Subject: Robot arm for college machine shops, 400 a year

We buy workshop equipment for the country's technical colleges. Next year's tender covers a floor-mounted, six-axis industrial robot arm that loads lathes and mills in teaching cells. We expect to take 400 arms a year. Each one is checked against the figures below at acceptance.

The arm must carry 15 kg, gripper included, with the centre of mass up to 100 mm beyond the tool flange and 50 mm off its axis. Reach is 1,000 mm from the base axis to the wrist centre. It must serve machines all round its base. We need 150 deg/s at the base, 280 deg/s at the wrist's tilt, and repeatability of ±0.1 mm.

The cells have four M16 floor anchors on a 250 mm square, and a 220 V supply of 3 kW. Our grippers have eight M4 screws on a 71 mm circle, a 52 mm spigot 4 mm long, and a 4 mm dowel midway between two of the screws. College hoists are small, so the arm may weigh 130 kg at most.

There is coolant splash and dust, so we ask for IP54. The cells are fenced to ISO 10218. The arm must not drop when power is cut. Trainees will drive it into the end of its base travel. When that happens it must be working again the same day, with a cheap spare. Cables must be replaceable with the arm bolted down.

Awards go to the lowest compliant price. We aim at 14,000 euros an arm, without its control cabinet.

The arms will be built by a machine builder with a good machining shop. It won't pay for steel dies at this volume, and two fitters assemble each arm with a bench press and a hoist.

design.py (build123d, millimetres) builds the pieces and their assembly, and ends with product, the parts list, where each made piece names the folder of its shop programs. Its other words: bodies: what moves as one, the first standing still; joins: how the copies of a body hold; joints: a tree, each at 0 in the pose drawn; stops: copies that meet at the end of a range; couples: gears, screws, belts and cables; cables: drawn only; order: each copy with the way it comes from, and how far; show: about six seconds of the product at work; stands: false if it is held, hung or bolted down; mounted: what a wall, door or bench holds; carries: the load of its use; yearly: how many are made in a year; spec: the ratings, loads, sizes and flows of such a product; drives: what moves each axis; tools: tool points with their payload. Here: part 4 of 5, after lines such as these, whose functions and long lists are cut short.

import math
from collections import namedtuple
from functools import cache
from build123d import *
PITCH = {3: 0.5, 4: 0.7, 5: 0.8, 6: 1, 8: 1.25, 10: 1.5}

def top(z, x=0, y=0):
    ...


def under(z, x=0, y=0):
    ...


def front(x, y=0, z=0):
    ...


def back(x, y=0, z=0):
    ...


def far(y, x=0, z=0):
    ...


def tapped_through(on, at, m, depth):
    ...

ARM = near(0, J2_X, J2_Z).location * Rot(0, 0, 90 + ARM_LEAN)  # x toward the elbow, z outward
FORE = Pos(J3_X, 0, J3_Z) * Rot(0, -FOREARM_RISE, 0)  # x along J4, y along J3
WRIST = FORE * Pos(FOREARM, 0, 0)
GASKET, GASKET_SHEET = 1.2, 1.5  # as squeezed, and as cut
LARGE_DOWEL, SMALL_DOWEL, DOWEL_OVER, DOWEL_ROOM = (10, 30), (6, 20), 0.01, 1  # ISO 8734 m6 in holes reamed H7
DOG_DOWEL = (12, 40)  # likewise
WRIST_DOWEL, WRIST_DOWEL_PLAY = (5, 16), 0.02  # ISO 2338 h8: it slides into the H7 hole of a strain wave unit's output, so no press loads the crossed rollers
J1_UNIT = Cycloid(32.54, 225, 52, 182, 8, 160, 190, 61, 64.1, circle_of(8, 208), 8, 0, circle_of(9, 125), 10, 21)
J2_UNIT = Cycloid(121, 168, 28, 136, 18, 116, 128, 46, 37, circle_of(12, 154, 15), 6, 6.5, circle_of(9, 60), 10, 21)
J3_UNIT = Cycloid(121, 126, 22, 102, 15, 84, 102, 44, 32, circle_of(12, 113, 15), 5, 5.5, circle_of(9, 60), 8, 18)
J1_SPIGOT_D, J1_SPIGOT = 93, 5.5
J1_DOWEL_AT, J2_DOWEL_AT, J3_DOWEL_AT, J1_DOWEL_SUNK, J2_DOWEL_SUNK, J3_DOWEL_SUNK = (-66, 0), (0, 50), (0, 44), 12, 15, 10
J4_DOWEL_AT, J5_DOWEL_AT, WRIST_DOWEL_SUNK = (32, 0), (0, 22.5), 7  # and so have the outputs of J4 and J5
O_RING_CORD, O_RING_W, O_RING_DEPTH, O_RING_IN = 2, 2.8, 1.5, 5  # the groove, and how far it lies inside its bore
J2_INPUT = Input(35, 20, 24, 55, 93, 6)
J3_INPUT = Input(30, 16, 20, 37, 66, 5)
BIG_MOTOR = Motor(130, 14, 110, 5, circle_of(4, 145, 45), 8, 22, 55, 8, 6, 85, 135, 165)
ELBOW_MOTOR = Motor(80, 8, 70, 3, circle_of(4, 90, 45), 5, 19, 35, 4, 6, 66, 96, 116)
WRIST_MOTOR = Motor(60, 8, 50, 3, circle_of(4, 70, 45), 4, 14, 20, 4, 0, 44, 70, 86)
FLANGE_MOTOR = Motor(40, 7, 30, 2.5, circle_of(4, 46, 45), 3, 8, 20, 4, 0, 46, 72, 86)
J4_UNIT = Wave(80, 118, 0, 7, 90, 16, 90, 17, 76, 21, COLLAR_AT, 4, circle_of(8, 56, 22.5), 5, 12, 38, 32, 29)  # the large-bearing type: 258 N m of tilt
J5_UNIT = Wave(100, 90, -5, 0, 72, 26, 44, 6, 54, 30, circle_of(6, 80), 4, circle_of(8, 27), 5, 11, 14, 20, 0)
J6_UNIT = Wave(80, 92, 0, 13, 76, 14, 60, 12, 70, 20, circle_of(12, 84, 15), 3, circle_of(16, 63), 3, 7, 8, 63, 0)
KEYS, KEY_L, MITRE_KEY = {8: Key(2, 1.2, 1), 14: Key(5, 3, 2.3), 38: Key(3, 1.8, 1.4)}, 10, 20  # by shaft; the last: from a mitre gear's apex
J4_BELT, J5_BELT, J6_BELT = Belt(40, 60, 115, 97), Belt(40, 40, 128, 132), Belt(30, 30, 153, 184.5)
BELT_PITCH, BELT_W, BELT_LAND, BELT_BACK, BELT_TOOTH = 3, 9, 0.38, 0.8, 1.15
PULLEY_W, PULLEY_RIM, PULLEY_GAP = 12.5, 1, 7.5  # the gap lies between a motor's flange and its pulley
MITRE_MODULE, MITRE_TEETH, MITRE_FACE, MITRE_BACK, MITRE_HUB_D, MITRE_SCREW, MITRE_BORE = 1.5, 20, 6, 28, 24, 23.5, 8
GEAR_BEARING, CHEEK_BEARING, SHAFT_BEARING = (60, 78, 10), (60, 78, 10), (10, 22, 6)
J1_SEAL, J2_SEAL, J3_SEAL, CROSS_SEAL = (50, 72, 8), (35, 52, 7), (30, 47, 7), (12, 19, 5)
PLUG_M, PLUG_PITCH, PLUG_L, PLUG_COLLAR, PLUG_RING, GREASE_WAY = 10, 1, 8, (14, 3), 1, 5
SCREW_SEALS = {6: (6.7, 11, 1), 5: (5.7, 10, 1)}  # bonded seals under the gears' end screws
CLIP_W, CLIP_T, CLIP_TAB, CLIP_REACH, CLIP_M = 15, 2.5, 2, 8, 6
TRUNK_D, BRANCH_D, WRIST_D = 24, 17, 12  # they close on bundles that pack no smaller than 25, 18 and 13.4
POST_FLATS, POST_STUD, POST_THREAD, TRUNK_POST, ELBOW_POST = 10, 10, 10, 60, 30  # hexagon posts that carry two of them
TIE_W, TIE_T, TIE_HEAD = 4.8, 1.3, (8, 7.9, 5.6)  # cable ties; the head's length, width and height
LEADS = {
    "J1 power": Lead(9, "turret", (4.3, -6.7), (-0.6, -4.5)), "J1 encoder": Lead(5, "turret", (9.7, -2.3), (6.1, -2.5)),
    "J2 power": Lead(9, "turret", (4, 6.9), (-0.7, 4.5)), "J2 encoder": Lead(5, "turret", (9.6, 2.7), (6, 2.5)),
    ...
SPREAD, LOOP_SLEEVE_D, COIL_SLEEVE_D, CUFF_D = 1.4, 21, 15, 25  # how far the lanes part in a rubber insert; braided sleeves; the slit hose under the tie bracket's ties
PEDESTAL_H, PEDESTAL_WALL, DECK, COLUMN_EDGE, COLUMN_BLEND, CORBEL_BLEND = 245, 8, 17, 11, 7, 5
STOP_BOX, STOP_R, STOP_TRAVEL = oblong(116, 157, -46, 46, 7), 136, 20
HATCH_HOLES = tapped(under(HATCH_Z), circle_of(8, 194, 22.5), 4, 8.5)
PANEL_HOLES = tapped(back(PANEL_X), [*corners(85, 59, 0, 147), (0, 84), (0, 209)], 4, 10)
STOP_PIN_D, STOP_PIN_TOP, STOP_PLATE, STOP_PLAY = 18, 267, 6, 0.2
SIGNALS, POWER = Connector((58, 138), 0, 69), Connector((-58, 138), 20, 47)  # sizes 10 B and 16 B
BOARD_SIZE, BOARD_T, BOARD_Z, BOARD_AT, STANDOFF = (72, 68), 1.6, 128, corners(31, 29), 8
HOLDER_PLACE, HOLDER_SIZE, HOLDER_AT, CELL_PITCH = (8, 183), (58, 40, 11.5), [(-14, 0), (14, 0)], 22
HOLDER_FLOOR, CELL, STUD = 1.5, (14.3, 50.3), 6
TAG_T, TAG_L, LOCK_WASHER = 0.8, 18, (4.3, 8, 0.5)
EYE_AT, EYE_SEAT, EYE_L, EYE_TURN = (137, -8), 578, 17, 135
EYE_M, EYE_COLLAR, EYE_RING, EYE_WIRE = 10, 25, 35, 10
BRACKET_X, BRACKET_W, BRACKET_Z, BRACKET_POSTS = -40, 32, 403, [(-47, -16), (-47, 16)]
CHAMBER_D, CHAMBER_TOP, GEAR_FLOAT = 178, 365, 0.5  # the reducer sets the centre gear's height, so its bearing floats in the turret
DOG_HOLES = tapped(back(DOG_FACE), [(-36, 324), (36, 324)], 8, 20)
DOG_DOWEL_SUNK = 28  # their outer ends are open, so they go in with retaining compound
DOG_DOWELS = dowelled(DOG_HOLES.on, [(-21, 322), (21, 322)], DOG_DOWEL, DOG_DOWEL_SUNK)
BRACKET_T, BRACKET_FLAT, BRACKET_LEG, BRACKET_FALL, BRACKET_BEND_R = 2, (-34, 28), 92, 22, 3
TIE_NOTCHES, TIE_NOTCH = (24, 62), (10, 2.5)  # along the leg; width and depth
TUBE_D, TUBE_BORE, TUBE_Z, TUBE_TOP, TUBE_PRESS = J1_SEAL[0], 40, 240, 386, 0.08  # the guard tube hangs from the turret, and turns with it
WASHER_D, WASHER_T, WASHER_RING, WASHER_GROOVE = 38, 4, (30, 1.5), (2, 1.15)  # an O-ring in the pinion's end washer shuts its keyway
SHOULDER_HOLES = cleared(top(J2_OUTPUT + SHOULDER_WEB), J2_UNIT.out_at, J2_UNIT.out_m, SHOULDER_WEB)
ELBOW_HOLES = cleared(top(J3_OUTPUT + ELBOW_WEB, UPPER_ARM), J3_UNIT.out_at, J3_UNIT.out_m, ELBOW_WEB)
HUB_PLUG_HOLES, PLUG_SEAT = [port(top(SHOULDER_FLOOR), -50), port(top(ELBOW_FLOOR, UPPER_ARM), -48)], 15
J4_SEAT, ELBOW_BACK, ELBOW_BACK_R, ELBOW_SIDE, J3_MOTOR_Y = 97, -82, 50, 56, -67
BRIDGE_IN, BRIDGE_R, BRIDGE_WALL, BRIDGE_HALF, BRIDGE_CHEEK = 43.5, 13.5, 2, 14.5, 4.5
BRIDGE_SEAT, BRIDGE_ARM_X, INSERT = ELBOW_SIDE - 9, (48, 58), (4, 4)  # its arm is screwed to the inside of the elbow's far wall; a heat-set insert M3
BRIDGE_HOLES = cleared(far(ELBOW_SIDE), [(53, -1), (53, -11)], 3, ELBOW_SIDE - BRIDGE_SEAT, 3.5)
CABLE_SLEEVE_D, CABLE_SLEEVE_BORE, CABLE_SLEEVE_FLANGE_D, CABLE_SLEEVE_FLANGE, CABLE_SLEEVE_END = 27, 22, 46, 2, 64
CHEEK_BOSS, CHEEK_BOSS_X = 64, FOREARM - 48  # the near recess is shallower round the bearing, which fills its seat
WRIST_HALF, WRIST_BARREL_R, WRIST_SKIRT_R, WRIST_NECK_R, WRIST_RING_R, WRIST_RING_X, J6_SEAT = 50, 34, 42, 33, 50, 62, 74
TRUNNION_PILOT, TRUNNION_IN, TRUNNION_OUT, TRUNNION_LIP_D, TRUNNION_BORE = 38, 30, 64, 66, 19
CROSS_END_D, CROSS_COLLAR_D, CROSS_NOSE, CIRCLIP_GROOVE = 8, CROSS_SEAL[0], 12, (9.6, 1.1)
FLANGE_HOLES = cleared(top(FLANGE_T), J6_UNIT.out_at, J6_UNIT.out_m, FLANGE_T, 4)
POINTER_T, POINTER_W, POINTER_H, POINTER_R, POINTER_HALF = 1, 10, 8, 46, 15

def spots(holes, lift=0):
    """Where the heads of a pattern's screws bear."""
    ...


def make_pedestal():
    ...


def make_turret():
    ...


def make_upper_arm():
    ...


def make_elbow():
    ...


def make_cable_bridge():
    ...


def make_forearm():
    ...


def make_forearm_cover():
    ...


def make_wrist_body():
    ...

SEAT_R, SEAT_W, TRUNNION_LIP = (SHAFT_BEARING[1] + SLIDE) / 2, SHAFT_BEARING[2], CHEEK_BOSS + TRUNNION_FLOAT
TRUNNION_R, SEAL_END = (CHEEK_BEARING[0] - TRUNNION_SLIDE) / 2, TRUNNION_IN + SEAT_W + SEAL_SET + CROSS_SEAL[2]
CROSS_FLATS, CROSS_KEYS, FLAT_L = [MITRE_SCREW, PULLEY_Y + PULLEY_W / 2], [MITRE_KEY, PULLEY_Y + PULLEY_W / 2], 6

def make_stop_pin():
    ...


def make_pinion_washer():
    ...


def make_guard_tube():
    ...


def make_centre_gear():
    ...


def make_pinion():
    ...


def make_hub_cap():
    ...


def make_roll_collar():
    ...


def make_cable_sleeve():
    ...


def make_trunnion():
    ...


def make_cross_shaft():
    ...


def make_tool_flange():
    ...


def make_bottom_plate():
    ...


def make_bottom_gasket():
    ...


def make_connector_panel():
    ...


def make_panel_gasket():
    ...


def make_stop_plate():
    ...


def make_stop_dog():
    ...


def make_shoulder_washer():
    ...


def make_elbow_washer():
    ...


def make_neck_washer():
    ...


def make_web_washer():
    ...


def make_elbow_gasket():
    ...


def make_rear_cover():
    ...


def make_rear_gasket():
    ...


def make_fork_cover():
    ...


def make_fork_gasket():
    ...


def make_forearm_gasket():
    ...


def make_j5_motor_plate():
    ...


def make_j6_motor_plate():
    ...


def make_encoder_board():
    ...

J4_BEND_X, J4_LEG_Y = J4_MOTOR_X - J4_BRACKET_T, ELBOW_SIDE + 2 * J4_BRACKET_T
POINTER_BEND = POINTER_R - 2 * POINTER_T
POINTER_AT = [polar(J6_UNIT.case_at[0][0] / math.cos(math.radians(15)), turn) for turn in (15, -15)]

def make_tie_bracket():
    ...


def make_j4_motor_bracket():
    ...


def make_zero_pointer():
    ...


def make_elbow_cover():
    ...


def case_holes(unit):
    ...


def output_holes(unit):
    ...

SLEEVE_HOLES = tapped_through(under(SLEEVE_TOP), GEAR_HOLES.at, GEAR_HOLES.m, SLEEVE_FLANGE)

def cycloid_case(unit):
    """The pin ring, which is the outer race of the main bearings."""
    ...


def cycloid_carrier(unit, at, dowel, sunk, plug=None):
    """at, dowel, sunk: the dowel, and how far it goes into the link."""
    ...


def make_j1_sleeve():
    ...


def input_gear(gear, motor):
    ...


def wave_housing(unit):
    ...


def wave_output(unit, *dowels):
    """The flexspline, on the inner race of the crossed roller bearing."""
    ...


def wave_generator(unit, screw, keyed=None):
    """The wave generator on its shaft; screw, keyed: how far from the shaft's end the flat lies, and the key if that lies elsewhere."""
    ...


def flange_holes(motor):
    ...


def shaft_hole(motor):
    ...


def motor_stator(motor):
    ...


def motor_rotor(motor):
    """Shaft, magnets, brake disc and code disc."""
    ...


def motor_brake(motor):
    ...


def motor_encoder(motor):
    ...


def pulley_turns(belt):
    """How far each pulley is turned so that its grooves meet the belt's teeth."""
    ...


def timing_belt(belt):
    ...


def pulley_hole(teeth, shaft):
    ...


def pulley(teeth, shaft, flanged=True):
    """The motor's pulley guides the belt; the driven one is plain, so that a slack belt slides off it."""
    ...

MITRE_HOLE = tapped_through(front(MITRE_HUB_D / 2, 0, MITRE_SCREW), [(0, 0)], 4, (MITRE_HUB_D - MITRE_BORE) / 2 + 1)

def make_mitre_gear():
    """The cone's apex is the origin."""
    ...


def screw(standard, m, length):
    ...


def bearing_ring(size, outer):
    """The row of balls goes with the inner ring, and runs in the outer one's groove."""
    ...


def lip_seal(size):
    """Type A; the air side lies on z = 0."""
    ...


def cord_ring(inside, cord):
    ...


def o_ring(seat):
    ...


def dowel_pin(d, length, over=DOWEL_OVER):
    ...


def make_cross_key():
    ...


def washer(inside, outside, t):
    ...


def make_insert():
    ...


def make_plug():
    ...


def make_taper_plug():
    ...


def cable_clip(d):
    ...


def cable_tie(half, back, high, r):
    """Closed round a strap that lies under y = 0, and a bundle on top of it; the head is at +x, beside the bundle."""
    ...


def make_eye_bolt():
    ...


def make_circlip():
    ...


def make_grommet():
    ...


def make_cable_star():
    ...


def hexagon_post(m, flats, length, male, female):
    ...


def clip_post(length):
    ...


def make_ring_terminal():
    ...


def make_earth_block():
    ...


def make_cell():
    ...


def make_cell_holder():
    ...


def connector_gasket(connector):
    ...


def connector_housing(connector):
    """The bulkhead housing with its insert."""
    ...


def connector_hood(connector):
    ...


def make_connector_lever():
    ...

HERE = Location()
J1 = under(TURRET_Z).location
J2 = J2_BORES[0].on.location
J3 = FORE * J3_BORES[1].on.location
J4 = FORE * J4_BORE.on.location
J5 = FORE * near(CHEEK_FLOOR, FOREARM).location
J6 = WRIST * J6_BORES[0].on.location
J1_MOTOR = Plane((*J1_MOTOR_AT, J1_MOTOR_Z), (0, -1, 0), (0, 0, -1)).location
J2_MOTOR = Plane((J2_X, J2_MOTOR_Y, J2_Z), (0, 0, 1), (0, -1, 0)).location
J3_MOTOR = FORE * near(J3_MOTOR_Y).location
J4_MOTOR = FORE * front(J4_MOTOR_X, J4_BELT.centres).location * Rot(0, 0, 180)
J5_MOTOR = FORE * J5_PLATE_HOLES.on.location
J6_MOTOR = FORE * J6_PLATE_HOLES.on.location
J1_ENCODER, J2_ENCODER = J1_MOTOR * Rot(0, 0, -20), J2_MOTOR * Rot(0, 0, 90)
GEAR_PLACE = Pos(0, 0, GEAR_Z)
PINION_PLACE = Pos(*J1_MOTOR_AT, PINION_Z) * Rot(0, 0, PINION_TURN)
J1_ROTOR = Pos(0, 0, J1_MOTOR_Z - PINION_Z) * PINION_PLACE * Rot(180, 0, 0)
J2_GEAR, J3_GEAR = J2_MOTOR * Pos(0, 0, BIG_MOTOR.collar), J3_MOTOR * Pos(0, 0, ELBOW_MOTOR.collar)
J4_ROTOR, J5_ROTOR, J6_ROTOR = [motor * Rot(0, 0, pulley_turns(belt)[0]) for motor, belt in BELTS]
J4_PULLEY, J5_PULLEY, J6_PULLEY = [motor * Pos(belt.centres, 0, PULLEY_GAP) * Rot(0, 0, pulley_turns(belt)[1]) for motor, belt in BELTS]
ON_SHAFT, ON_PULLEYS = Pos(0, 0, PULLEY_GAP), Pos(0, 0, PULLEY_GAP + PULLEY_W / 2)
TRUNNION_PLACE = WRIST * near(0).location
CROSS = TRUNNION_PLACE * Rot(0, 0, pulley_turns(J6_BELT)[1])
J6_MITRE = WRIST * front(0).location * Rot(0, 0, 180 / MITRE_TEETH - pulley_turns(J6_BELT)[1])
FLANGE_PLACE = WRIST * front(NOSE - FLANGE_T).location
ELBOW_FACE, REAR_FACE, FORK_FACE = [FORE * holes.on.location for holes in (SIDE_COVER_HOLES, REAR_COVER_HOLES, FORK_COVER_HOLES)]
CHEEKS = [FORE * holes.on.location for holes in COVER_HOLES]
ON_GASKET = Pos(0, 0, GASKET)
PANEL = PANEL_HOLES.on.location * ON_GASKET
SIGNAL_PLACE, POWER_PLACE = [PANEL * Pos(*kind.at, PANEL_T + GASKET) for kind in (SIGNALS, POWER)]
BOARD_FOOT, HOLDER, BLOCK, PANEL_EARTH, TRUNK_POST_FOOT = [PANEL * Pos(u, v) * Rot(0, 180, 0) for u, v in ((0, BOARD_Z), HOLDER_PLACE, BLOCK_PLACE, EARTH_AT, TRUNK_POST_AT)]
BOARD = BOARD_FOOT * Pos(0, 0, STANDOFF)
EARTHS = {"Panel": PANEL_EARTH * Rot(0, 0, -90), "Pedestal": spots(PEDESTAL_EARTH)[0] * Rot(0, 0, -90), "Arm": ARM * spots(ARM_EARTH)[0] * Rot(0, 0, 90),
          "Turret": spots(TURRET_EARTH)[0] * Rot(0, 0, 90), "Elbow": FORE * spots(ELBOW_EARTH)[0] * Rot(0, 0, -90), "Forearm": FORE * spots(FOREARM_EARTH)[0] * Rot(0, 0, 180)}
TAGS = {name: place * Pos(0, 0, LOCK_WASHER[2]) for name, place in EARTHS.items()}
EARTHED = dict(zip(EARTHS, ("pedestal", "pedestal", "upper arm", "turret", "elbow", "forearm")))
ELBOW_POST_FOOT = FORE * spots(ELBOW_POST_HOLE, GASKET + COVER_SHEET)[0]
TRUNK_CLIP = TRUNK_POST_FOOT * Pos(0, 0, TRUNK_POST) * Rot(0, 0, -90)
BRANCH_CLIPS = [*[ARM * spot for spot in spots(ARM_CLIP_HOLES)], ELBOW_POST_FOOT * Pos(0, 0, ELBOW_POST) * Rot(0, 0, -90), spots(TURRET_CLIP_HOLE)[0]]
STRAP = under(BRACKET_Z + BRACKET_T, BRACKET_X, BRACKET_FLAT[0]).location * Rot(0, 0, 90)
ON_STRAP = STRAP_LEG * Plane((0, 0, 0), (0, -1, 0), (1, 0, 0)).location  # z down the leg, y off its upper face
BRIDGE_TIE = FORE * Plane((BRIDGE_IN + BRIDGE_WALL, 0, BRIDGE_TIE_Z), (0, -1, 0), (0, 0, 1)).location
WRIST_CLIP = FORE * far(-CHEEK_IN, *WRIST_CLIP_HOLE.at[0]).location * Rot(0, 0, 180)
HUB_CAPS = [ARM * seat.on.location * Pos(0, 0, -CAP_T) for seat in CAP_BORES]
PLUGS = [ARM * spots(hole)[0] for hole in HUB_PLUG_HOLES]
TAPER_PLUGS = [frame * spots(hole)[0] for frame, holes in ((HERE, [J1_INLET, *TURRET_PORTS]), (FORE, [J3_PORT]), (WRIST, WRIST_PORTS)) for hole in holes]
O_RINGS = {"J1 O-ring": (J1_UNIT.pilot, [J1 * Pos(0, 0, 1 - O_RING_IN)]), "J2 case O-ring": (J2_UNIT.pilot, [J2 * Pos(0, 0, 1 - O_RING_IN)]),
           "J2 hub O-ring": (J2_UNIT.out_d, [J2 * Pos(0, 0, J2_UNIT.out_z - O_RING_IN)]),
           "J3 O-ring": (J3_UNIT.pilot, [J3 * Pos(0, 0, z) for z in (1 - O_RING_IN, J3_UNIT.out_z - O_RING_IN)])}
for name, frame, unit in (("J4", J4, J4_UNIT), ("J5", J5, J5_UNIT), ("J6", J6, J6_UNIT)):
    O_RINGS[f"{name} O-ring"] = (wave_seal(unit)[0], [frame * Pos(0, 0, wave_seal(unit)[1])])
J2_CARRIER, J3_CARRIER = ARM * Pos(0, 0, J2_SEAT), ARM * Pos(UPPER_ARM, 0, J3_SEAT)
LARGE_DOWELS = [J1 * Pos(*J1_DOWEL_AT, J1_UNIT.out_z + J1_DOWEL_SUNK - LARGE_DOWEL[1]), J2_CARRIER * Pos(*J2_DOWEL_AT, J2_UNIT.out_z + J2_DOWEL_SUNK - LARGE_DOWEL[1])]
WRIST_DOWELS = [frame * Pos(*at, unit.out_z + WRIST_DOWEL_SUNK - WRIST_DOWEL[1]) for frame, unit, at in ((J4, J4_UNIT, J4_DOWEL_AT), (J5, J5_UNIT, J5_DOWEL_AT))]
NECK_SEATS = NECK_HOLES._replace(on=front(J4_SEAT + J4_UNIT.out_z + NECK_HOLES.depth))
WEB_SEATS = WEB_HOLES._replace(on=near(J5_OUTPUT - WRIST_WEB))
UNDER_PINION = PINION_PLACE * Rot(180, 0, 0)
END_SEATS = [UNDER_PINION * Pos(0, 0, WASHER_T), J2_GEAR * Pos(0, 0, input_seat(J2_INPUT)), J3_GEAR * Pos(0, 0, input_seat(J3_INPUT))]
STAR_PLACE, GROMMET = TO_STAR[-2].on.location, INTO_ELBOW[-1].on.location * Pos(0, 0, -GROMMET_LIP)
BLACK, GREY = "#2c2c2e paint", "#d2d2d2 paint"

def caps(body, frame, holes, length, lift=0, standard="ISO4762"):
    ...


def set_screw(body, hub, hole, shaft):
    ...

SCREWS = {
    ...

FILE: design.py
    "Pointer screw": caps("wrist", J6 * Rot(0, 0, 180), case_holes(J6_UNIT)._replace(at=POINTER_AT), 20, POINTER_T),
    "Flange screw": caps("flange", FLANGE_PLACE, FLANGE_HOLES, 12),
    "J4 motor set screw": set_screw("J4 rotor", J4_ROTOR * ON_SHAFT, pulley_hole(J4_BELT.driver, WRIST_MOTOR.shaft), WRIST_MOTOR.shaft),
    "J5 motor set screw": set_screw("J5 rotor", J5_ROTOR * ON_SHAFT, pulley_hole(J5_BELT.driver, WRIST_MOTOR.shaft), WRIST_MOTOR.shaft),
    "J6 motor set screw": set_screw("J6 rotor", J6_ROTOR * ON_SHAFT, pulley_hole(J6_BELT.driver, FLANGE_MOTOR.shaft), FLANGE_MOTOR.shaft),
    "J4 input set screw": set_screw("J4 input", J4_PULLEY, pulley_hole(J4_BELT.driven, J4_UNIT.shaft), J4_UNIT.shaft),
    "J5 input set screw": set_screw("J5 input", J5_PULLEY, pulley_hole(J5_BELT.driven, J5_UNIT.shaft), J5_UNIT.shaft),
    "J6 input set screw": set_screw("J6 input", J6_MITRE, MITRE_HOLE, MITRE_BORE),
    "Cross pulley set screw": set_screw("cross shaft", J6_PULLEY, pulley_hole(J6_BELT.driven, CROSS_END_D), CROSS_END_D),
    "Cross gear set screw": set_screw("cross shaft", CROSS, MITRE_HOLE, MITRE_BORE),
}


def fitted(name):
    kind = SCREWS[name]
    return [place * screw(kind.standard, kind.m, kind.length) for place in kind.places]


if __name__ == "__main__":
    big, small = [[part(motor) for part in (motor_stator, motor_rotor, motor_brake, motor_encoder)] for motor in (BIG_MOTOR, WRIST_MOTOR)]
    hub_cap, forearm_cover, forearm_gasket, large_dowel = make_hub_cap(), make_forearm_cover(), make_forearm_gasket(), dowel_pin(*LARGE_DOWEL)
    lever, standoff, cell, plug = make_connector_lever(), hexagon_post(3, 5.5, STANDOFF, STUD, STUD), make_cell(), make_plug()
    power_lever, cross_key, screw_seal = make_connector_lever(), make_cross_key(), washer(*SCREW_SEALS[J2_INPUT.m])
    pulley_40, mitre, circlip, taper_plug = pulley(J5_BELT.driver, WRIST_MOTOR.shaft), make_mitre_gear(), make_circlip(), make_taper_plug()
    branch_clip, terminal, lock_washer = cable_clip(BRANCH_D), make_ring_terminal(), washer(*LOCK_WASHER)
    dog_dowel, wrist_dowel, brass_insert = dowel_pin(*DOG_DOWEL), dowel_pin(*WRIST_DOWEL, -WRIST_DOWEL_PLAY), make_insert()
    strap_tie = cable_tie(BRACKET_W / 2 - TIE_NOTCH[1], BRACKET_T, CUFF_D, CUFF_D / 2)
    thin_inner, thin_outer, small_inner, small_outer = [bearing_ring(size, outer) for size in (GEAR_BEARING, SHAFT_BEARING) for outer in (False, True)]
    j1_seal, j3_ring, plug_ring = lip_seal(J1_SEAL), o_ring(J3_UNIT.pilot), washer(PLUG_M + 0.2, PLUG_COLLAR[0], PLUG_RING)
    thin_places = [Pos(0, 0, CHAMBER_TOP), TRUNNION_PLACE * Pos(0, 0, CHEEK_BOSS - CHEEK_BEARING[2])]
    small_places = [TRUNNION_PLACE * Pos(0, 0, z) for z in (TRUNNION_IN, TRUNNION_OUT - SEAT_W)]
    assembly = Compound(children=[
        HERE * make_pedestal(),  # Pedestal-1
        HATCH_HOLES.on.location * make_bottom_gasket(),  # Bottom gasket-1
        HATCH_HOLES.on.location * ON_GASKET * make_bottom_plate(),  # Bottom plate-1
        PANEL_HOLES.on.location * make_panel_gasket(),  # Panel gasket-1
        PANEL * make_connector_panel(),  # Connector panel-1
        SIGNAL_PLACE * Pos(0, 0, -GASKET) * connector_gasket(SIGNALS),  # Connector gasket-1
        SIGNAL_PLACE * connector_housing(SIGNALS),  # Connector housing-1
        SIGNAL_PLACE * connector_hood(SIGNALS),  # Connector hood-1
        *[SIGNAL_PLACE * Rot(0, 0, turn) * lever for turn in (0, 180)],  # Connector lever
        POWER_PLACE * Pos(0, 0, -GASKET) * connector_gasket(POWER),  # Power gasket-1
        POWER_PLACE * connector_housing(POWER),  # Power housing-1
        POWER_PLACE * connector_hood(POWER),  # Power hood-1
        *[POWER_PLACE * Rot(0, 0, turn) * Pos(0, POWER.longer / 2) * power_lever for turn in (0, 180)],  # Power lever
        *[BOARD_FOOT * Pos(u, v) * standoff for u, v in BOARD_AT],  # Standoff
        BOARD * make_encoder_board(),  # Encoder board-1
        HOLDER * make_cell_holder(),  # Cell holder-1
        *[HOLDER * front(-CELL[1] / 2, side * CELL_PITCH / 2, HOLDER_FLOOR + CELL[0] / 2).location * cell for side in (1, -1)],  # Cell
        *[place * lock_washer for place in EARTHS.values()],  # Lock washer
        *[place * terminal for place in TAGS.values()],  # Earth terminal
        BLOCK * make_earth_block(),  # Earth block-1
        TRUNK_CLIP * cable_clip(TRUNK_D),  # Trunk clip-1
        *[place * branch_clip for place in BRANCH_CLIPS],  # Branch clip
        WRIST_CLIP * cable_clip(WRIST_D),  # Wrist clip-1
        TRUNK_POST_FOOT * clip_post(TRUNK_POST),  # Trunk post-1
        ELBOW_POST_FOOT * clip_post(ELBOW_POST),  # Elbow post-1
        Pos(STOP_R, -STOP_TRAVEL, PEDESTAL_H - STOP_PLAY) * make_stop_pin(),  # Stop pin-1
        Pos(0, 0, PEDESTAL_H) * make_stop_plate(),  # Stop plate-1
        J1 * cycloid_case(J1_UNIT),  # J1 case-1
        J1 * cycloid_carrier(J1_UNIT, J1_DOWEL_AT, LARGE_DOWEL, J1_DOWEL_SUNK),  # J1 carrier-1
        J1 * make_j1_sleeve(),  # J1 sleeve-1
        Pos(0, 0, TUBE_Z) * make_guard_tube(),  # Guard tube-1
        STAR_PLACE * make_cable_star(),  # Cable star-1
        GEAR_PLACE * make_centre_gear(),  # Centre gear-1
        *[place * thin_inner for place in thin_places],  # Thin bearing inner ring
        *[place * thin_outer for place in thin_places],  # Thin bearing outer ring
        HERE * make_turret(),  # Turret-1
        *[place * j1_seal for place in (J1 * under(J1_UNIT.out_z + J1_SPIGOT).location, J1_MOTOR * Pos(0, 0, 18 - J1_SEAL[2]))],  # J1 seal
        DOG_HOLES.on.location * make_stop_dog(),  # Stop dog-1
        *[place * large_dowel for place in LARGE_DOWELS],  # Large dowel
        *[place * dog_dowel for place in spots(DOG_DOWELS, -DOG_DOWEL_SUNK)],  # Dog dowel
        *[place * wrist_dowel for place in WRIST_DOWELS],  # Wrist dowel
        J3_CARRIER * Pos(*J3_DOWEL_AT, J3_UNIT.out_z + J3_DOWEL_SUNK - SMALL_DOWEL[1]) * dowel_pin(*SMALL_DOWEL),  # Small dowel-1
        STRAP * make_tie_bracket(),  # Tie bracket-1
        *[ON_STRAP * Pos(0, 0, at) * Rot(0, 180, 0) * strap_tie for at in TIE_NOTCHES],  # Bracket tie
        Pos(*EYE_AT, EYE_SEAT) * Rot(0, 0, EYE_TURN) * make_eye_bolt(),  # Eye bolt-1
        *[place * big[0] for place in (J1_MOTOR, J2_MOTOR)],  # Large stator
        *[place * big[1] for place in (J1_ROTOR, J2_MOTOR)],  # Large rotor
        *[place * big[2] for place in (J1_MOTOR, J2_MOTOR)],  # Large brake
        *[place * big[3] for place in (J1_ENCODER, J2_ENCODER)],  # Large encoder
        PINION_PLACE * make_pinion(),  # Pinion-1
        UNDER_PINION * make_pinion_washer(),  # Pinion washer-1
        UNDER_PINION * Pos(0, 0, WASHER_GROOVE[1] - WASHER_RING[1] / 2) * cord_ring(*WASHER_RING),  # Pinion O-ring-1
        *[place * screw_seal for place in END_SEATS[:2]],  # Screw seal
        END_SEATS[2] * washer(*SCREW_SEALS[J3_INPUT.m]),  # J3 screw seal-1
        J2 * cycloid_case(J2_UNIT),  # J2 case-1
        J2_CARRIER * cycloid_carrier(J2_UNIT, J2_DOWEL_AT, LARGE_DOWEL, J2_DOWEL_SUNK, HUB_PLUG_HOLES[0]),  # J2 carrier-1
        J2_GEAR * input_gear(J2_INPUT, BIG_MOTOR),  # J2 input gear-1
        J2_MOTOR * Pos(0, 0, 17 - J2_SEAL[2]) * lip_seal(J2_SEAL),  # J2 seal-1
        ARM * make_upper_arm(),  # Upper arm-1
        ARM * SHOULDER_HOLES.on.location * make_shoulder_washer(),  # Shoulder washer-1
        ARM * ELBOW_HOLES.on.location * make_elbow_washer(),  # Elbow washer-1
        *[place * hub_cap for place in HUB_CAPS],  # Hub cap
        *[place * Pos(0, 0, PLUG_RING) * plug for place in PLUGS],  # Grease plug
        *[place * plug_ring for place in PLUGS],  # Sealing ring
        *[place * taper_plug for place in TAPER_PLUGS],  # Taper plug
        O_RINGS["J1 O-ring"][1][0] * o_ring(J1_UNIT.pilot),  # J1 O-ring-1
        O_RINGS["J2 case O-ring"][1][0] * o_ring(J2_UNIT.pilot),  # J2 case O-ring-1
        O_RINGS["J2 hub O-ring"][1][0] * o_ring(J2_UNIT.out_d),  # J2 hub O-ring-1
        *[place * j3_ring for place in O_RINGS["J3 O-ring"][1]],  # J3 O-ring
        O_RINGS["J4 O-ring"][1][0] * o_ring(J4_UNIT.cover),  # J4 O-ring-1
        O_RINGS["J5 O-ring"][1][0] * o_ring(J5_UNIT.body),  # J5 O-ring-1
        O_RINGS["J6 O-ring"][1][0] * o_ring(J6_UNIT.cover),  # J6 O-ring-1
        FORE * make_elbow(),  # Elbow-1
        J3 * cycloid_case(J3_UNIT),  # J3 case-1
        J3_CARRIER * cycloid_carrier(J3_UNIT, J3_DOWEL_AT, SMALL_DOWEL, J3_DOWEL_SUNK, HUB_PLUG_HOLES[1]),  # J3 carrier-1
        J3_GEAR * input_gear(J3_INPUT, ELBOW_MOTOR),  # J3 input gear-1
        J3_MOTOR * Pos(0, 0, 13 - J3_SEAL[2]) * lip_seal(J3_SEAL),  # J3 seal-1
        J3_MOTOR * motor_stator(ELBOW_MOTOR),  # J3 stator-1
        J3_MOTOR * motor_rotor(ELBOW_MOTOR),  # J3 rotor-1
        J3_MOTOR * motor_brake(ELBOW_MOTOR),  # J3 brake-1
        J3_MOTOR * motor_encoder(ELBOW_MOTOR),  # J3 encoder-1
        FORE * make_cable_bridge(),  # Cable bridge-1
        *[FORE * far(BRIDGE_SEAT).location * Pos(u, v) * brass_insert for u, v in BRIDGE_HOLES.at],  # Bridge insert
        BRIDGE_TIE * cable_tie(BRIDGE_HALF - BRIDGE_WALL, BRIDGE_WALL, LEADS["J5 power"].d, LEADS["J5 power"].d / 2),  # Bridge tie-1
        J4 * wave_housing(J4_UNIT),  # J4 housing-1
        J4 * wave_output(J4_UNIT, J4_DOWEL_AT),  # J4 flexspline-1
        J4 * Rot(0, 0, 180 + pulley_turns(J4_BELT)[1]) * wave_generator(J4_UNIT, 0.5 + PULLEY_W / 2),  # J4 wave generator-1
        J4_PULLEY * pulley(J4_BELT.driven, J4_UNIT.shaft, False),  # Pulley 60-1
        J4 * make_roll_collar(),  # Roll collar-1
        FORE * front(CABLE_SLEEVE_END).location * make_cable_sleeve(),  # Cable sleeve-1
        FORE * far(ELBOW_SIDE, J4_BEND_X).location * make_j4_motor_bracket(),  # J4 motor bracket-1
        *[place * small[0] for place in (J4_MOTOR, J5_MOTOR)],  # Small stator
        *[place * small[1] for place in (J4_ROTOR, J5_ROTOR)],  # Small rotor
        *[place * small[2] for place in (J4_MOTOR, J5_MOTOR)],  # Small brake
        *[place * small[3] for place in (J4_MOTOR, J5_MOTOR)],  # Small encoder
        *[place * pulley_40 for place in (J4_ROTOR * ON_SHAFT, J5_ROTOR * ON_SHAFT)],  # Pulley 40
        J5_PULLEY * pulley(J5_BELT.driven, J5_UNIT.shaft, False),  # Plain pulley 40-1
        J4_MOTOR * ON_PULLEYS * timing_belt(J4_BELT),  # J4 belt-1
        ELBOW_FACE * make_elbow_gasket(),  # Elbow gasket-1
        ELBOW_FACE * ON_GASKET * make_elbow_cover(),  # Elbow cover-1
        REAR_FACE * make_rear_gasket(),  # Rear gasket-1
        REAR_FACE * ON_GASKET * make_rear_cover(),  # Rear cover-1
        GROMMET * make_grommet(),  # Grommet-1
        FORE * make_forearm(),  # Forearm-1
        FORE * NECK_SEATS.on.location * make_neck_washer(),  # Neck washer-1
        FORK_FACE * make_fork_gasket(),  # Fork gasket-1
        FORK_FACE * ON_GASKET * make_fork_cover(),  # Fork cover-1
        *[place * forearm_gasket for place in CHEEKS],  # Forearm gasket
        *[place * ON_GASKET * forearm_cover for place in CHEEKS],  # Forearm cover
        J5_MOTOR * make_j5_motor_plate(),  # J5 motor plate-1
        J5_MOTOR * ON_PULLEYS * timing_belt(J5_BELT),  # J5 belt-1
        J5 * wave_housing(J5_UNIT),  # J5 housing-1
        J5 * wave_output(J5_UNIT, J5_DOWEL_AT),  # J5 flexspline-1
        J5 * Rot(0, 0, -pulley_turns(J5_BELT)[1]) * wave_generator(J5_UNIT, PULLEY_W / 2),  # J5 wave generator-1
        J6_MOTOR * make_j6_motor_plate(),  # J6 motor plate-1
        J6_MOTOR * motor_stator(FLANGE_MOTOR),  # J6 stator-1
        J6_ROTOR * motor_rotor(FLANGE_MOTOR),  # J6 rotor-1
        J6_MOTOR * motor_brake(FLANGE_MOTOR),  # J6 brake-1
        J6_MOTOR * motor_encoder(FLANGE_MOTOR),  # J6 encoder-1
        J6_ROTOR * ON_SHAFT * pulley(J6_BELT.driver, FLANGE_MOTOR.shaft),  # Pulley 30-1
        J6_PULLEY * pulley(J6_BELT.driven, CROSS_END_D, False),  # Plain pulley 30-1
        J6_MOTOR * ON_PULLEYS * timing_belt(J6_BELT),  # J6 belt-1
        WRIST * make_wrist_body(),  # Wrist body-1
        WRIST * WEB_SEATS.on.location * make_web_washer(),  # Web washer-1
        TRUNNION_PLACE * make_trunnion(),  # Trunnion-1
        *[place * small_inner for place in small_places],  # Shaft bearing inner ring
        *[place * small_outer for place in small_places],  # Shaft bearing outer ring
        CROSS * make_cross_shaft(),  # Cross shaft-1
        *[CROSS * Pos(0, 0, z) * cross_key for z in CROSS_KEYS],  # Cross key
        TRUNNION_PLACE * under(SEAL_END).location * lip_seal(CROSS_SEAL),  # Cross seal-1
        *[CROSS * Pos(0, 0, z) * circlip for z in (TRUNNION_IN - 1, TRUNNION_OUT)],  # Circlip
        *[place * mitre for place in (CROSS, J6_MITRE)],  # Mitre gear
        J6 * wave_housing(J6_UNIT),  # J6 housing-1
        J6 * wave_output(J6_UNIT),  # J6 flexspline-1
        J6_MITRE * Pos(0, 0, J6_SEAT) * wave_generator(J6_UNIT, *[z - J6_SEAT + J6_UNIT.tail for z in (MITRE_SCREW, MITRE_KEY)]),  # J6 wave generator-1
        J6 * Rot(0, 0, 180) * Pos(POINTER_BEND, 0, J6_UNIT.high) * make_zero_pointer(),  # Zero pointer-1
        FLANGE_PLACE * make_tool_flange(),  # Tool flange-1
        *fitted("Bottom plate screw"),  # Bottom plate screw
        *fitted("Panel screw"),  # Panel screw
        *fitted("Connector screw"),  # Connector screw
        *fitted("Power screw"),  # Power screw
        *fitted("Board screw"),  # Board screw
        *fitted("Holder screw"),  # Holder screw
        *fitted("Panel earth screw"),  # Panel earth screw
        *fitted("Pedestal earth screw"),  # Pedestal earth screw
        *fitted("Arm earth screw"),  # Arm earth screw
        *fitted("Turret earth screw"),  # Turret earth screw
        *fitted("Elbow earth screw"),  # Elbow earth screw
        *fitted("Forearm earth screw"),  # Forearm earth screw
        *fitted("Earth block screw"),  # Earth block screw
        *fitted("Panel clip screw"),  # Panel clip screw
        *fitted("Turret clip screw"),  # Turret clip screw
        *fitted("Arm clip screw"),  # Arm clip screw
        *fitted("Elbow clip screw"),  # Elbow clip screw
        *fitted("Wrist clip screw"),  # Wrist clip screw
        *fitted("Cap set screw"),  # Cap set screw
        *fitted("Stop plate screw"),  # Stop plate screw
        *fitted("J1 carrier screw"),  # J1 carrier screw
        *fitted("Centre gear screw"),  # Centre gear screw
        *fitted("J1 case screw"),  # J1 case screw
        *fitted("Dog screw"),  # Dog screw
        *fitted("Tie bracket screw"),  # Tie bracket screw
        *fitted("Pinion screw"),  # Pinion screw
        *fitted("J1 motor screw"),  # J1 motor screw
        *fitted("J2 case screw"),  # J2 case screw
        *fitted("J2 gear screw"),  # J2 gear screw
        *fitted("J2 motor screw"),  # J2 motor screw
        *fitted("Shoulder screw"),  # Shoulder screw
        *fitted("Elbow screw"),  # Elbow screw
        *fitted("J3 case screw"),  # J3 case screw
        *fitted("J3 gear screw"),  # J3 gear screw
        *fitted("J3 motor screw"),  # J3 motor screw
        *fitted("Bridge screw"),  # Bridge screw
        *fitted("Collar screw"),  # Collar screw
        *fitted("J4 bracket screw"),  # J4 bracket screw
        *fitted("J4 motor screw"),  # J4 motor screw
        *fitted("Elbow cover screw"),  # Elbow cover screw
        *fitted("Rear cover screw"),  # Rear cover screw
        *fitted("Neck screw"),  # Neck screw
        *fitted("Fork cover screw"),  # Fork cover screw
        *fitted("J5 case screw"),  # J5 case screw
        *fitted("J5 motor screw"),  # J5 motor screw
        *fitted("J6 motor screw"),  # J6 motor screw
        *fitted("J5 plate screw"),  # J5 plate screw
        *fitted("J6 plate screw"),  # J6 plate screw
        *fitted("Near cover screw"),  # Near cover screw
        *fitted("Far cover screw"),  # Far cover screw
        *fitted("Web screw"),  # Web screw
        *fitted("Trunnion screw"),  # Trunnion screw
        *fitted("Nose screw"),  # Nose screw
        *fitted("Pointer screw"),  # Pointer screw
        *fitted("Flange screw"),  # Flange screw
        *fitted("J4 motor set screw"),  # J4 motor set screw
        *fitted("J5 motor set screw"),  # J5 motor set screw
        *fitted("J6 motor set screw"),  # J6 motor set screw
        *fitted("J4 input set screw"),  # J4 input set screw
        *fitted("J5 input set screw"),  # J5 input set screw
        *fitted("J6 input set screw"),  # J6 input set screw
        *fitted("Cross pulley set screw"),  # Cross pulley set screw
        *fitted("Cross gear set screw"),  # Cross gear set screw
    ])


# ================================================================ product
def point(place):
    return [round(v, 3) for v in place.position]

def way(place, sense=1):
    return [round(sense * v, 6) for v in Plane(place).z_dir]


def copies(name, count=0):
    return [f"{name}-{k + 1}" for k in range(count or len(SCREWS[name].places))]


def one(*names):
    return [name if name.rpartition("-")[2].isdigit() else f"{name}-1" for name in names]


def made(name, material, finish):
    return {name: {"folder": name.lower().replace(" ", "_"), "material": material, "finish": finish}}


def bought(name, sold_as, material, finish, grams, *holes, **more):
    threads = [{"male": False, "d": h.m, "pitch": h.pitch, "from": point(spot), "to": point(spot * Pos(0, 0, -h.depth))} for h in holes if h.pitch for spot in spots(h)]
    threads += more.pop("threads", [])
    return {name: {"bought": sold_as, "material": material, "finish": finish, "grams": grams, **({"threads": threads} if threads else {}), **more}}


def stud(d, pitch, length):
    return [{"male": True, "d": d, "pitch": pitch, "from": [0, 0, 0], "to": [0, 0, -length]}]


def servo(name, motor, watts, torque, rpm, holds, grams):
    sold_as = f"AC servo motor {motor.size} mm, 220 V {watts} W {torque} N m, up to {rpm} rpm, with 24 V brake of {holds} N m and 23-bit absolute encoder"
    return (bought(f"{name} stator", sold_as, "steel", BLACK, 0.58 * grams, flange_holes(motor))
            | bought(f"{name} rotor", sold_as, "steel", "steel", 0.2 * grams, *[shaft_hole(motor)][:motor.key])
            | bought(f"{name} brake", sold_as, "steel", BLACK, 0.18 * grams) | bought(f"{name} encoder", sold_as, "aluminium", BLACK, 0.04 * grams))


def cycloid(name, unit, model, grams, shaft, *holes):
    sold_as = f"cycloidal reducer {model}, {unit.ratio}:1, with main bearings and output seal"
    return (bought(f"{name} case", sold_as, "steel", BLACK, 0.42 * grams) | bought(f"{name} carrier", sold_as, "steel", "blackened steel", 0.54 * grams, output_holes(unit))
            | bought(f"{name} {shaft}", sold_as, "steel", "steel", 0.04 * grams, *holes))


def strain_wave(name, unit, model, grams):
    sold_as = f"strain wave reducer {model}, {unit.ratio}:1, sealed, with crossed roller bearing"
    return (bought(f"{name} housing", sold_as, "steel", "blackened steel", 0.55 * grams) | bought(f"{name} flexspline", sold_as, "steel", "blackened steel", 0.3 * grams, output_holes(unit))
            | bought(f"{name} wave generator", sold_as, "steel", "steel", 0.15 * grams))


def sold_pulley(name, teeth, shaft, sides, grams):
    return bought(f"{name} {teeth}", f"timing pulley HTD 3M, {teeth} teeth, 9 mm belt, hubless, {sides}, bore {shaft} with keyway", "aluminium 6061", "aluminium", grams, pulley_hole(teeth, shaft))


def sold_clip(name, d, grams):
    return bought(name, f"rubber-lined P-clip DIN 3016 for {d} mm, band {CLIP_W}, M{CLIP_M}", "steel", "black rubber", grams)


def sold_belt(name, belt):
    sold_as = f"timing belt round-tooth 3 mm, 9 wide, endless, {belt.teeth * BELT_PITCH} long, {belt.teeth} teeth"
    return bought(name, sold_as, "rubber", "black rubber", round(0.06 * belt.teeth, 1), flexible=True)


def sold_seal(name, size, grams, compound="nbr"):
    return bought(name, "rotary shaft seal {} x {} x {}, type A, {}".format(*size, compound), "rubber", "black rubber", grams)


def sold_screw_seal(name, m, grams):
    return bought(name, "bonded seal M{}, {} x {} x {}, nitrile, 400 bar".format(m, *SCREW_SEALS[m]), "steel", "zinc steel", grams)


def sold_dowel(name, size, grams):
    return bought(name, "hardened dowel pin {} m6 x {}, steel, ISO 8734".format(*size), "steel", "steel", grams)


def sold_post(name, length, grams):
    sold_as = f"male-female hexagon standoff M{CLIP_M} x {length} + {POST_STUD}, {POST_FLATS} across flats, steel"
    return bought(name, sold_as, "steel", "zinc steel", grams, tapped_through(top(length), [(0, 0)], CLIP_M, POST_THREAD), threads=stud(CLIP_M, PITCH[CLIP_M], POST_STUD))


def sold_connector(name, size, contacts, grams):
    sold_as = f"heavy-duty connector size {size}, {contacts}, with earth terminals, hood and two levers"
    return (bought(f"{name} gasket", f"flange gasket for a bulkhead housing of size {size}, nbr", "rubber", "black rubber", 3) | bought(f"{name} lever", sold_as, "steel", GREY, 20)
            | bought(f"{name} housing", sold_as, "aluminium", GREY, grams) | bought(f"{name} hood", sold_as, "aluminium", GREY, grams - 20))


A356, SHEET, NBR, WEAR_PLATE = "aluminium A356", "steel DC01", "rubber NBR", "wear steel 450 HB"
THIN_BEARING, SMALL_BEARING = "deep groove ball bearing 61812-2RS C3, 60 x 78 x 10", "deep groove ball bearing 61900-2RS C3, 10 x 22 x 6"
PIECES = {}
for entry in [
    made("Pedestal", "ductile iron", BLACK), made("Bottom plate", SHEET, BLACK), made("Bottom gasket", NBR, "black rubber"),
    made("Connector panel", "mild steel S235", BLACK), made("Panel gasket", NBR, "black rubber"),
    made("Encoder board", "FR4", "green"), made("Stop pin", "alloy steel 42CrMo4", "zinc steel"), made("Stop plate", WEAR_PLATE, "blackened steel"),
    made("Guard tube", "steel C45", "blackened steel"), made("Centre gear", "alloy steel 42CrMo4", "steel"), made("Pinion", "alloy steel 42CrMo4", "steel"), made("Pinion washer", "steel C45", "steel"),
    made("Turret", A356, GREY), made("Stop dog", "structural steel S355", "blackened steel"), made("Tie bracket", SHEET, BLACK),
    made("Upper arm", A356, GREY), made("Hub cap", "aluminium 6061-T6", GREY), made("Shoulder washer", WEAR_PLATE, "blackened steel"), made("Elbow washer", WEAR_PLATE, "blackened steel"),
    made("Elbow", A356, GREY), made("Elbow cover", A356, GREY), made("Elbow gasket", NBR, "black rubber"),
    made("Rear cover", "aluminium 5052-H32", GREY), made("Rear gasket", NBR, "black rubber"),
    made("J4 motor bracket", SHEET, "zinc steel"), made("Roll collar", "aluminium 6061-T6", BLACK), made("Cable sleeve", "acetal (POM)", "white plastic"),
    made("Forearm", A356, GREY), made("Forearm cover", A356, GREY), made("Forearm gasket", "silicone", "#d2d2d2 rubber"),
    made("Fork cover", "aluminium 5052-H32", GREY), made("Fork gasket", "silicone", "#d2d2d2 rubber"),
    made("J5 motor plate", "mild steel S235", "zinc steel"), made("J6 motor plate", "mild steel S235", "zinc steel"),
    made("Wrist body", A356, GREY), made("Trunnion", "aluminium 7075-T6", "aluminium"), made("Cross shaft", "steel C45", "steel"),
    made("Tool flange", "steel C45", "blackened steel"), made("Zero pointer", "stainless steel 304", "stainless steel"),
    made("Cable bridge", "PA12", "white plastic"), made("Neck washer", "spring steel", "blackened spring steel"), made("Web washer", "spring steel", "blackened spring steel"),
    servo("Large", BIG_MOTOR, 1500, 4.8, 4000, 8, 7000), servo("J3", ELBOW_MOTOR, 750, 2.4, 4500, 3.2, 3000),
    servo("Small", WRIST_MOTOR, 200, 0.64, 5500, 1.3, 1200), servo("J6", FLANGE_MOTOR, 100, 0.32, 4500, 0.32, 600),
    cycloid("J1", J1_UNIT, "490 N m, hollow", 14600, "sleeve", SLEEVE_HOLES), cycloid("J2", J2_UNIT, "412 N m", 8000, "input gear"), cycloid("J3", J3_UNIT, "167 N m", 4300, "input gear"),
    strain_wave("J4", J4_UNIT, "size 25, 63 N m, hollow, 258 N m of tilt", 1800), strain_wave("J5", J5_UNIT, "size 20, 40 N m", 800), strain_wave("J6", J6_UNIT, "size 20, 34 N m", 1000),
    sold_pulley("Pulley", J5_BELT.driver, WRIST_MOTOR.shaft, "flanged", 32), sold_pulley("Pulley", J6_BELT.driver, FLANGE_MOTOR.shaft, "flanged", 19),
    sold_pulley("Pulley", J4_BELT.driven, J4_UNIT.shaft, "plain", 42), sold_pulley("Plain pulley", J5_BELT.driven, J5_UNIT.shaft, "plain", 30),
    sold_pulley("Plain pulley", J6_BELT.driven, CROSS_END_D, "plain", 17),
    sold_belt("J4 belt", J4_BELT), sold_belt("J5 belt", J5_BELT), sold_belt("J6 belt", J6_BELT),
    bought("Mitre gear", f"mitre gear module {MITRE_MODULE}, {MITRE_TEETH} teeth, hardened, bore {MITRE_BORE} with keyway", "steel", "steel", 55, MITRE_HOLE),
    bought("Thin bearing inner ring", THIN_BEARING, "steel", "steel", 40), bought("Thin bearing outer ring", THIN_BEARING, "steel", "steel", 65),
    bought("Shaft bearing inner ring", SMALL_BEARING, "steel", "steel", 3), bought("Shaft bearing outer ring", SMALL_BEARING, "steel", "steel", 6.5),
    sold_seal("J1 seal", J1_SEAL, 42, "fkm"), sold_seal("J2 seal", J2_SEAL, 18), sold_seal("J3 seal", J3_SEAL, 16), sold_seal("Cross seal", CROSS_SEAL, 2, "fkm"),
    {name: {"bought": f"ORING {seat - 2 * O_RING_DEPTH:g}x{O_RING_CORD}"} for name, (seat, _) in O_RINGS.items()}, {"Pinion O-ring": {"bought": "ORING {}x{}".format(*WASHER_RING)}},
    bought("Grease plug", "screw plug DIN908 M10x1, steel, hexagon socket 5", "mild steel S235", "zinc steel", 7.3, threads=stud(PLUG_M, PLUG_PITCH, PLUG_L)),
    bought("Taper plug", "taper screw plug DIN906 M10x1, steel, hexagon socket 5", "mild steel S235", "zinc steel", 3.9, threads=stud(PLUG_M, PLUG_PITCH, PLUG_L)),
    bought("Sealing ring", "flat sealing ring DIN 7603 10 x 14 x 1, aluminium, for M10", "aluminium", "aluminium", 0.2),
    sold_screw_seal("Screw seal", J2_INPUT.m, 0.4), sold_screw_seal("J3 screw seal", J3_INPUT.m, 0.3), sold_dowel("Large dowel", LARGE_DOWEL, 18.5), sold_dowel("Small dowel", SMALL_DOWEL, 4.4),
    sold_dowel("Dog dowel", DOG_DOWEL, 35.5), bought("Wrist dowel", "dowel pin {} h8 x {}, steel, ISO 2338".format(*WRIST_DOWEL), "steel", "steel", 2.5),
    {"Bridge insert": {"bought": f"INSERT M{BRIDGE_HOLES.m}x{INSERT[1]}"}},
    *[bought(name, f"nylon strap tie {TIE_W} x {TIE_T}, 220 N, closed round a flat carrier and its bundle", "pa66", "black plastic", 1.5, flexible=True) for name in ("Bracket tie", "Bridge tie")],
    bought("Eye bolt", "eye bolt DIN580 M10, 230 kg, steel C15E, zinc-plated", "forged steel C15E", "zinc steel", 95, threads=stud(EYE_M, PITCH[EYE_M], EYE_L)),
    bought("Cross key", "round-ended shaft key 2 x 2 x 10, DIN 6885 A", "steel C45", "steel", 0.3),
    bought("Circlip", "shaft circlip DIN 471 10 x 1, groove 9.6 x 1.1", "spring steel", "blackened spring steel", 0.4, flexible=True),
    bought("Grommet", "split cable-entry grommet for a 40 mm hole, 2 mm panel, gripping eight cables and two leads", "rubber", "black rubber", 13, flexible=True),
    bought("Cable star", "slit multi-cable sealing insert for a 44 mm bore, nbr, punched for twelve cables and four leads", "rubber", "black rubber", 18, flexible=True),
    sold_clip("Trunk clip", TRUNK_D, 18), sold_clip("Branch clip", BRANCH_D, 14), sold_clip("Wrist clip", WRIST_D, 11), sold_post("Trunk post", TRUNK_POST, 40), sold_post("Elbow post", ELBOW_POST, 20),
    bought("Lock washer", "serrated lock washer DIN 6798 A, {} x {} x {}".format(*LOCK_WASHER), "spring steel", "zinc steel", 0.1),
    bought("Standoff", "male-female hexagon standoff M3 x 8 + 6, 5.5 across flats, brass", "brass", "brass", 1.8, tapped_through(top(STANDOFF), [(0, 0)], 3, STUD), threads=stud(3, PITCH[3], STUD)),
    bought("Earth terminal", "crimp ring terminal M4, 1.5-2.5 mm2", "copper, tinned", "tin", 0.8),
    bought("Earth block", "push-in earth distribution block, green-yellow, 12 points of 0.14 to 1.5 mm2, with screw flanges", "pa66", "green plastic", 14),
    bought("Cell holder", "battery holder 2 x AA, side by side, each cell with its own leads and plug", "PP", "black plastic", 12),
    bought("Cell", "lithium thionyl chloride cell ER14505, size AA, 3.6 V 2.6 Ah", "steel", "purple plastic", 18),
    sold_connector("Connector", "10 B", "42 contacts 250 V 10 A", 190), sold_connector("Power", "16 B", "9 contacts 690 V 40 A and 24 contacts 250 V 10 A", 280),
    {name: {"bought": f"{kind.standard} M{kind.m}x{kind.length}", "finish": kind.finish} for name, kind in SCREWS.items()},
]:
    PIECES |= entry

BODIES = {
    "pedestal": one("Pedestal"),
    "stop pin": one("Stop pin"),
    "turret": one("Turret", "J1 case", "J1 O-ring", "Thin bearing outer ring", "Guard tube", "Cable star", "J1 seal-2", "Stop dog", "Dog dowel", "Dog dowel-2", "Tie bracket", "Eye bolt",
                  "J2 case", "J2 case O-ring", "J2 seal", "Branch clip-4", "Bracket tie", "Bracket tie-2", "Taper plug-2", "Taper plug-3")
              + [copy for part in ("stator", "brake", "encoder") for copy in copies(f"Large {part}", 2)],
    "centre gear": one("Centre gear", "J1 sleeve", "Thin bearing inner ring"),
    "J1 rotor": one("Large rotor", "Pinion", "Pinion washer", "Pinion O-ring", "Screw seal"),
    "J2 rotor": one("Large rotor-2", "J2 input gear", "Screw seal-2"),
    "upper arm": one("Upper arm", "J2 carrier", "J3 carrier", "J2 hub O-ring", "J3 O-ring-2", "Shoulder washer", "Elbow washer", "Large dowel-2", "Small dowel")
                 + [copy for name in ("Hub cap", "Grease plug", "Sealing ring", "Branch clip") for copy in copies(name, 2)],
    "elbow": one("Elbow", "J3 case", "J3 O-ring", "J3 seal", "J3 stator", "J3 brake", "J3 encoder", "J4 housing", "Roll collar", "J4 motor bracket", "Small stator", "Small brake", "Small encoder",
                 "J4 belt", "Elbow gasket", "Elbow cover", "Rear gasket", "Rear cover", "Grommet", "J4 O-ring", "Taper plug-4", "Elbow post", "Branch clip-3",
                 "Cable bridge", "Bridge insert", "Bridge insert-2", "Bridge tie"),
    "J3 rotor": one("J3 rotor", "J3 input gear", "J3 screw seal"),
    "J4 rotor": one("Small rotor", "Pulley 40"),
    "J4 input": one("J4 wave generator", "Pulley 60"),
    "forearm": one("Forearm", "J4 flexspline", "Cable sleeve", "Fork cover", "Forearm gasket", "Forearm gasket-2", "Forearm cover", "Forearm cover-2", "J5 housing", "Thin bearing outer ring-2",
                   "J5 motor plate", "Small stator-2", "Small brake-2", "Small encoder-2", "J5 belt", "J6 motor plate", "J6 stator", "J6 brake", "J6 encoder", "J6 belt", "Fork gasket", "J5 O-ring", "Wrist clip",
                   "Neck washer", "Wrist dowel"),
    "J5 rotor": one("Small rotor-2", "Pulley 40-2"),
    "J5 input": one("J5 wave generator", "Plain pulley 40"),
    "J6 rotor": one("J6 rotor", "Pulley 30"),
    "wrist": one("Wrist body", "J5 flexspline", "Trunnion", "Thin bearing inner ring-2", "Shaft bearing outer ring", "Shaft bearing outer ring-2", "J6 housing", "J6 O-ring", "Zero pointer",
                 "Cross seal", "Taper plug-5", "Taper plug-6", "Web washer", "Wrist dowel-2"),
    "cross shaft": one("Cross shaft", "Shaft bearing inner ring", "Shaft bearing inner ring-2", "Circlip", "Circlip-2", "Mitre gear", "Plain pulley 30", "Cross key", "Cross key-2"),
    "J6 input": one("J6 wave generator", "Mitre gear-2"),
    "flange": one("Tool flange", "J6 flexspline"),
}
for name, kind in SCREWS.items():
    BODIES[kind.body] += copies(name)
for k, body in enumerate(EARTHED.values()):
    BODIES[body] += [f"Lock washer-{k + 1}", f"Earth terminal-{k + 1}"]


def hinge(name, on, moves, place, sense=1, span=None):
    return {"name": name, "type": "hinge", "on": on, "moves": moves, "at": point(place), "axis": way(place, sense), **({"range": span} if span else {})}


def idler(name, on, place, sense=1):
    return hinge(name, on, name, place, sense)


def geared(follows, drive, ratio, *between, **more):
    return {"follows": follows, "drive": drive, "ratio": ratio, "between": one(*between), **more}


def belted(follows, drive, belt, *between):
    return {"follows": follows, "drive": drive, "between": one(*between), "belt": f"{belt}-1"}


def drive(joint, motor, copy, rated, peak, speed, **more):
    return {"joint": joint, "by": [f"{motor} stator-{copy}", f"{motor} rotor-{copy}"], "rated": rated, "peak": peak, "speed": speed, "brake": True, **more}


def put(names, place, travel, sense=1):
    return {"put": [name for name in names if name[0] == "@"] or one(*names), "from": way(place, sense), "travel": travel}


def screwed(name, travel=0):
    kind = SCREWS[name]
    return put(copies(name), kind.places[0], travel or kind.length + 15)


def first(*names):
    return {"put": one(*names)}


def group(name, *steps):
    return {"group": name, "steps": list(steps)}


def motor_parts(name, copy=1):
    return first(*[f"{name} {part}-{copy}" for part in ("stator", "rotor", "brake", "encoder")])


def wave_parts(name):
    return first(*[f"{name} {part}" for part in ("housing", "flexspline", "wave generator")])


def rings(name, copy):
    return [f"{name} bearing {ring} ring-{copy}" for ring in ("inner", "outer")]


def stretched(name):
    """An endless belt goes over the flanged pulley and slides on to the plain one; only then is its motor drawn back and tightened"""
    return {"put": one(name), "in_place": "wound"}


def plugged(copy):
    return [put([f"{name}-{copy}"], PLUGS[copy - 1], 30) for name in ("Sealing ring", "Grease plug")]


def taper_plugged(*numbers):
    return [put([f"Taper plug-{k}"], TAPER_PLUGS[k - 1], 20) for k in numbers]


def clamped(name, copy, place, screws):
    return [put([f"{name} clip-{copy}"], place, 20), screwed(f"{screws} clip screw")]


def earthed(name, travel=20):
    copy = list(EARTHS).index(name) + 1
    return [*[put([f"{part}-{copy}"], EARTHS[name], travel) for part in ("Lock washer", "Earth terminal")], screwed(f"{name} earth screw", travel)]


def tied(*names):
    return {"put": one(*names), "in_place": "tied"}


def moved(name, *moves):
    """Straight moves in the forearm's frame, from its place outward."""
    return {"put": [name], "path": [point(Rot(FORE.orientation) * Pos(*move)) for move in moves]}


def covered(name, face, travel=20):
    return [put([f"{name} gasket"], face, travel), put([f"{name} cover"], face, travel), screwed(f"{name} cover screw", travel + 5)]


# The robot is built on a stand that is open beneath. The faces of the reducers' outputs and of the trunnion get a liquid gasket.
ORDER = [
    first("Pedestal"), put(["Stop pin"], HERE, 30), put(["Stop plate"], HERE, 30), screwed("Stop plate screw"),
    # The J1 unit's input sleeve comes loose, like the input gears of J2 and J3. It stands on the anvil while the bearing is pressed on the gear, by its inner ring.
    group("J1 input", first("J1 sleeve"), put(["Centre gear"], HERE, 60), screwed("Centre gear screw"), put(rings("Thin", 1), HERE, 20)),
    group("J1 reducer", first("J1 case", "J1 carrier"), put(["J1 O-ring"], HERE, 60), put(["J1 seal"], J1, 20), put(["Large dowel"], J1, 30), put(["@J1 input"], HERE, 90)),
    group("waist", first("Turret"), put(["@J1 reducer"], J1, 100), screwed("J1 case screw"), put(["Guard tube"], HERE, 160)),
    put(["@waist"], HERE, 40), screwed("J1 carrier screw"), put(copies("Dog dowel", 2), DOG_HOLES.on.location, 30), put(["Stop dog"], DOG_HOLES.on.location, 30), screwed("Dog screw"),
    put(["J1 seal-2"], HERE, 40),
    group("J1 motor", motor_parts("Large"), put(["Pinion"], J1_MOTOR, 60), *[put([name], J1_MOTOR, 20) for name in ("Pinion O-ring", "Pinion washer", "Screw seal")], screwed("Pinion screw")),
    put(["@J1 motor"], HERE, 90), screwed("J1 motor screw", 180),
    put(["J2 seal"], J2, 60, -1),
    group("J2 reducer", first("J2 case", "J2 carrier"), put(["J2 case O-ring"], J2, 30, -1), put(["J2 hub O-ring"], J2, 20), put(["Large dowel-2"], J2, 30)),
    put(["@J2 reducer"], J2, 50), screwed("J2 case screw", 60),
    group("J2 motor", motor_parts("Large", 2), put(["J2 input gear"], J2, 60), put(["Screw seal-2"], J2, 50), screwed("J2 gear screw", 70)),
    put(["@J2 motor"], J2, 140, -1), screwed("J2 motor screw", 180),
    *taper_plugged(1, 2, 3), put(["Eye bolt"], HERE, 30), put(["Tie bracket"], HERE, 30), screwed("Tie bracket screw"),
    put(["Upper arm"], J2, 40), put(["Shoulder washer"], J2, 60), screwed("Shoulder screw", 80), put(["Hub cap"], J2, 50), *plugged(1),
    group("J3 reducer", first("J3 case", "J3 carrier"), put(["J3 O-ring"], J3, 30, -1), put(["J3 O-ring-2"], J3, 20), put(["Small dowel"], J3, 20)),
    group("J3 motor", motor_parts("J3"), put(["J3 input gear"], J3, 50), put(["J3 screw seal"], J3, 40), screwed("J3 gear screw", 60)),
    group("J4 reducer", wave_parts("J4"), put(["J4 O-ring"], J4, 40, -1), put(["Wrist dowel"], J4, 20), put(["Pulley 60"], J4, 30, -1), screwed("J4 input set screw")),
    group("J4 motor", motor_parts("Small"), put(["Pulley 40"], J4, 30), screwed("J4 motor set screw")),
    # The harness begins here. Its wrist cables pass the loose rear cover, its gasket, the elbow and the loose J4 belt, and are tied to the bridge; the J4 unit and the forearm go on over their ends.
    group("bridge", first("Cable bridge"), put(copies("Bridge insert", 2), ELBOW_FACE, 10), tied("Bridge tie")),
    group("elbow", first("Elbow"), put(["J3 seal"], J3, 150, -1), put(["@J3 reducer"], J3, 60), screwed("J3 case screw", 60), *earthed("Elbow", 140),
          moved("@bridge", (0, -12, -22), (180, 0, 0)), screwed("Bridge screw"), put(["@J3 motor"], J3, 200, -1), screwed("J3 motor screw", 140),
          put(["@J4 reducer"], J4, 50), put(["Roll collar"], J4, 50), screwed("Collar screw"), put(["J4 motor bracket"], ELBOW_FACE, 30), screwed("J4 bracket screw", 90),
          put(["@J4 motor"], J4, 40, -1), screwed("J4 motor screw"), stretched("J4 belt"), *taper_plugged(4)),
    put(["@elbow"], J3, 40, -1), put(["Elbow washer"], J3, 50), screwed("Elbow screw", 60), put(["Hub cap-2"], J3, 30), screwed("Cap set screw", 40), *plugged(2),
    put(["Cable sleeve"], J4, 80), put(["Forearm"], J4, 40), put(["Neck washer"], J4, 400), screwed("Neck screw", 400), *covered("Fork", J4, 160),
    put(["Wrist body"], J4, 110), *taper_plugged(5, 6),
    group("J5 reducer", wave_parts("J5"), put(["J5 O-ring"], J5, 40), put(["Wrist dowel-2"], J5, 20), put(["Plain pulley 40"], J5, 30, -1), screwed("J5 input set screw")),
    put(["@J5 reducer"], J5, 60, -1), screwed("J5 case screw"), put(["Web washer"], J5, 120), screwed("Web screw", 120), put(rings("Thin", 2), J5, 40),
    group("trunnion", first("Trunnion"), put(["Cross seal"], J5, 20, -1), put(rings("Shaft", 1), J5, 20, -1), put(["Cross shaft"], J5, 70), put(rings("Shaft", 2), J5, 30), put(["Circlip"], J5, 30, -1), put(["Circlip-2"], J5, 30),
          put(copies("Cross key", 2), CROSS * back(0).location, 20), put(["Mitre gear"], J5, 30, -1), screwed("Cross gear set screw"), put(["Plain pulley 30"], J5, 30), screwed("Cross pulley set screw")),
    put(["@trunnion"], J5, 80), screwed("Trunnion screw", 40),
    group("J6 reducer", wave_parts("J6"), put(["J6 O-ring"], J6, 70, -1), put(["Mitre gear-2"], J6, 30, -1), screwed("J6 input set screw")),
    put(["@J6 reducer"], J6, 80), screwed("Nose screw"), put(["Zero pointer"], J6, 20), screwed("Pointer screw"), put(["Tool flange"], J6, 20), screwed("Flange screw"),
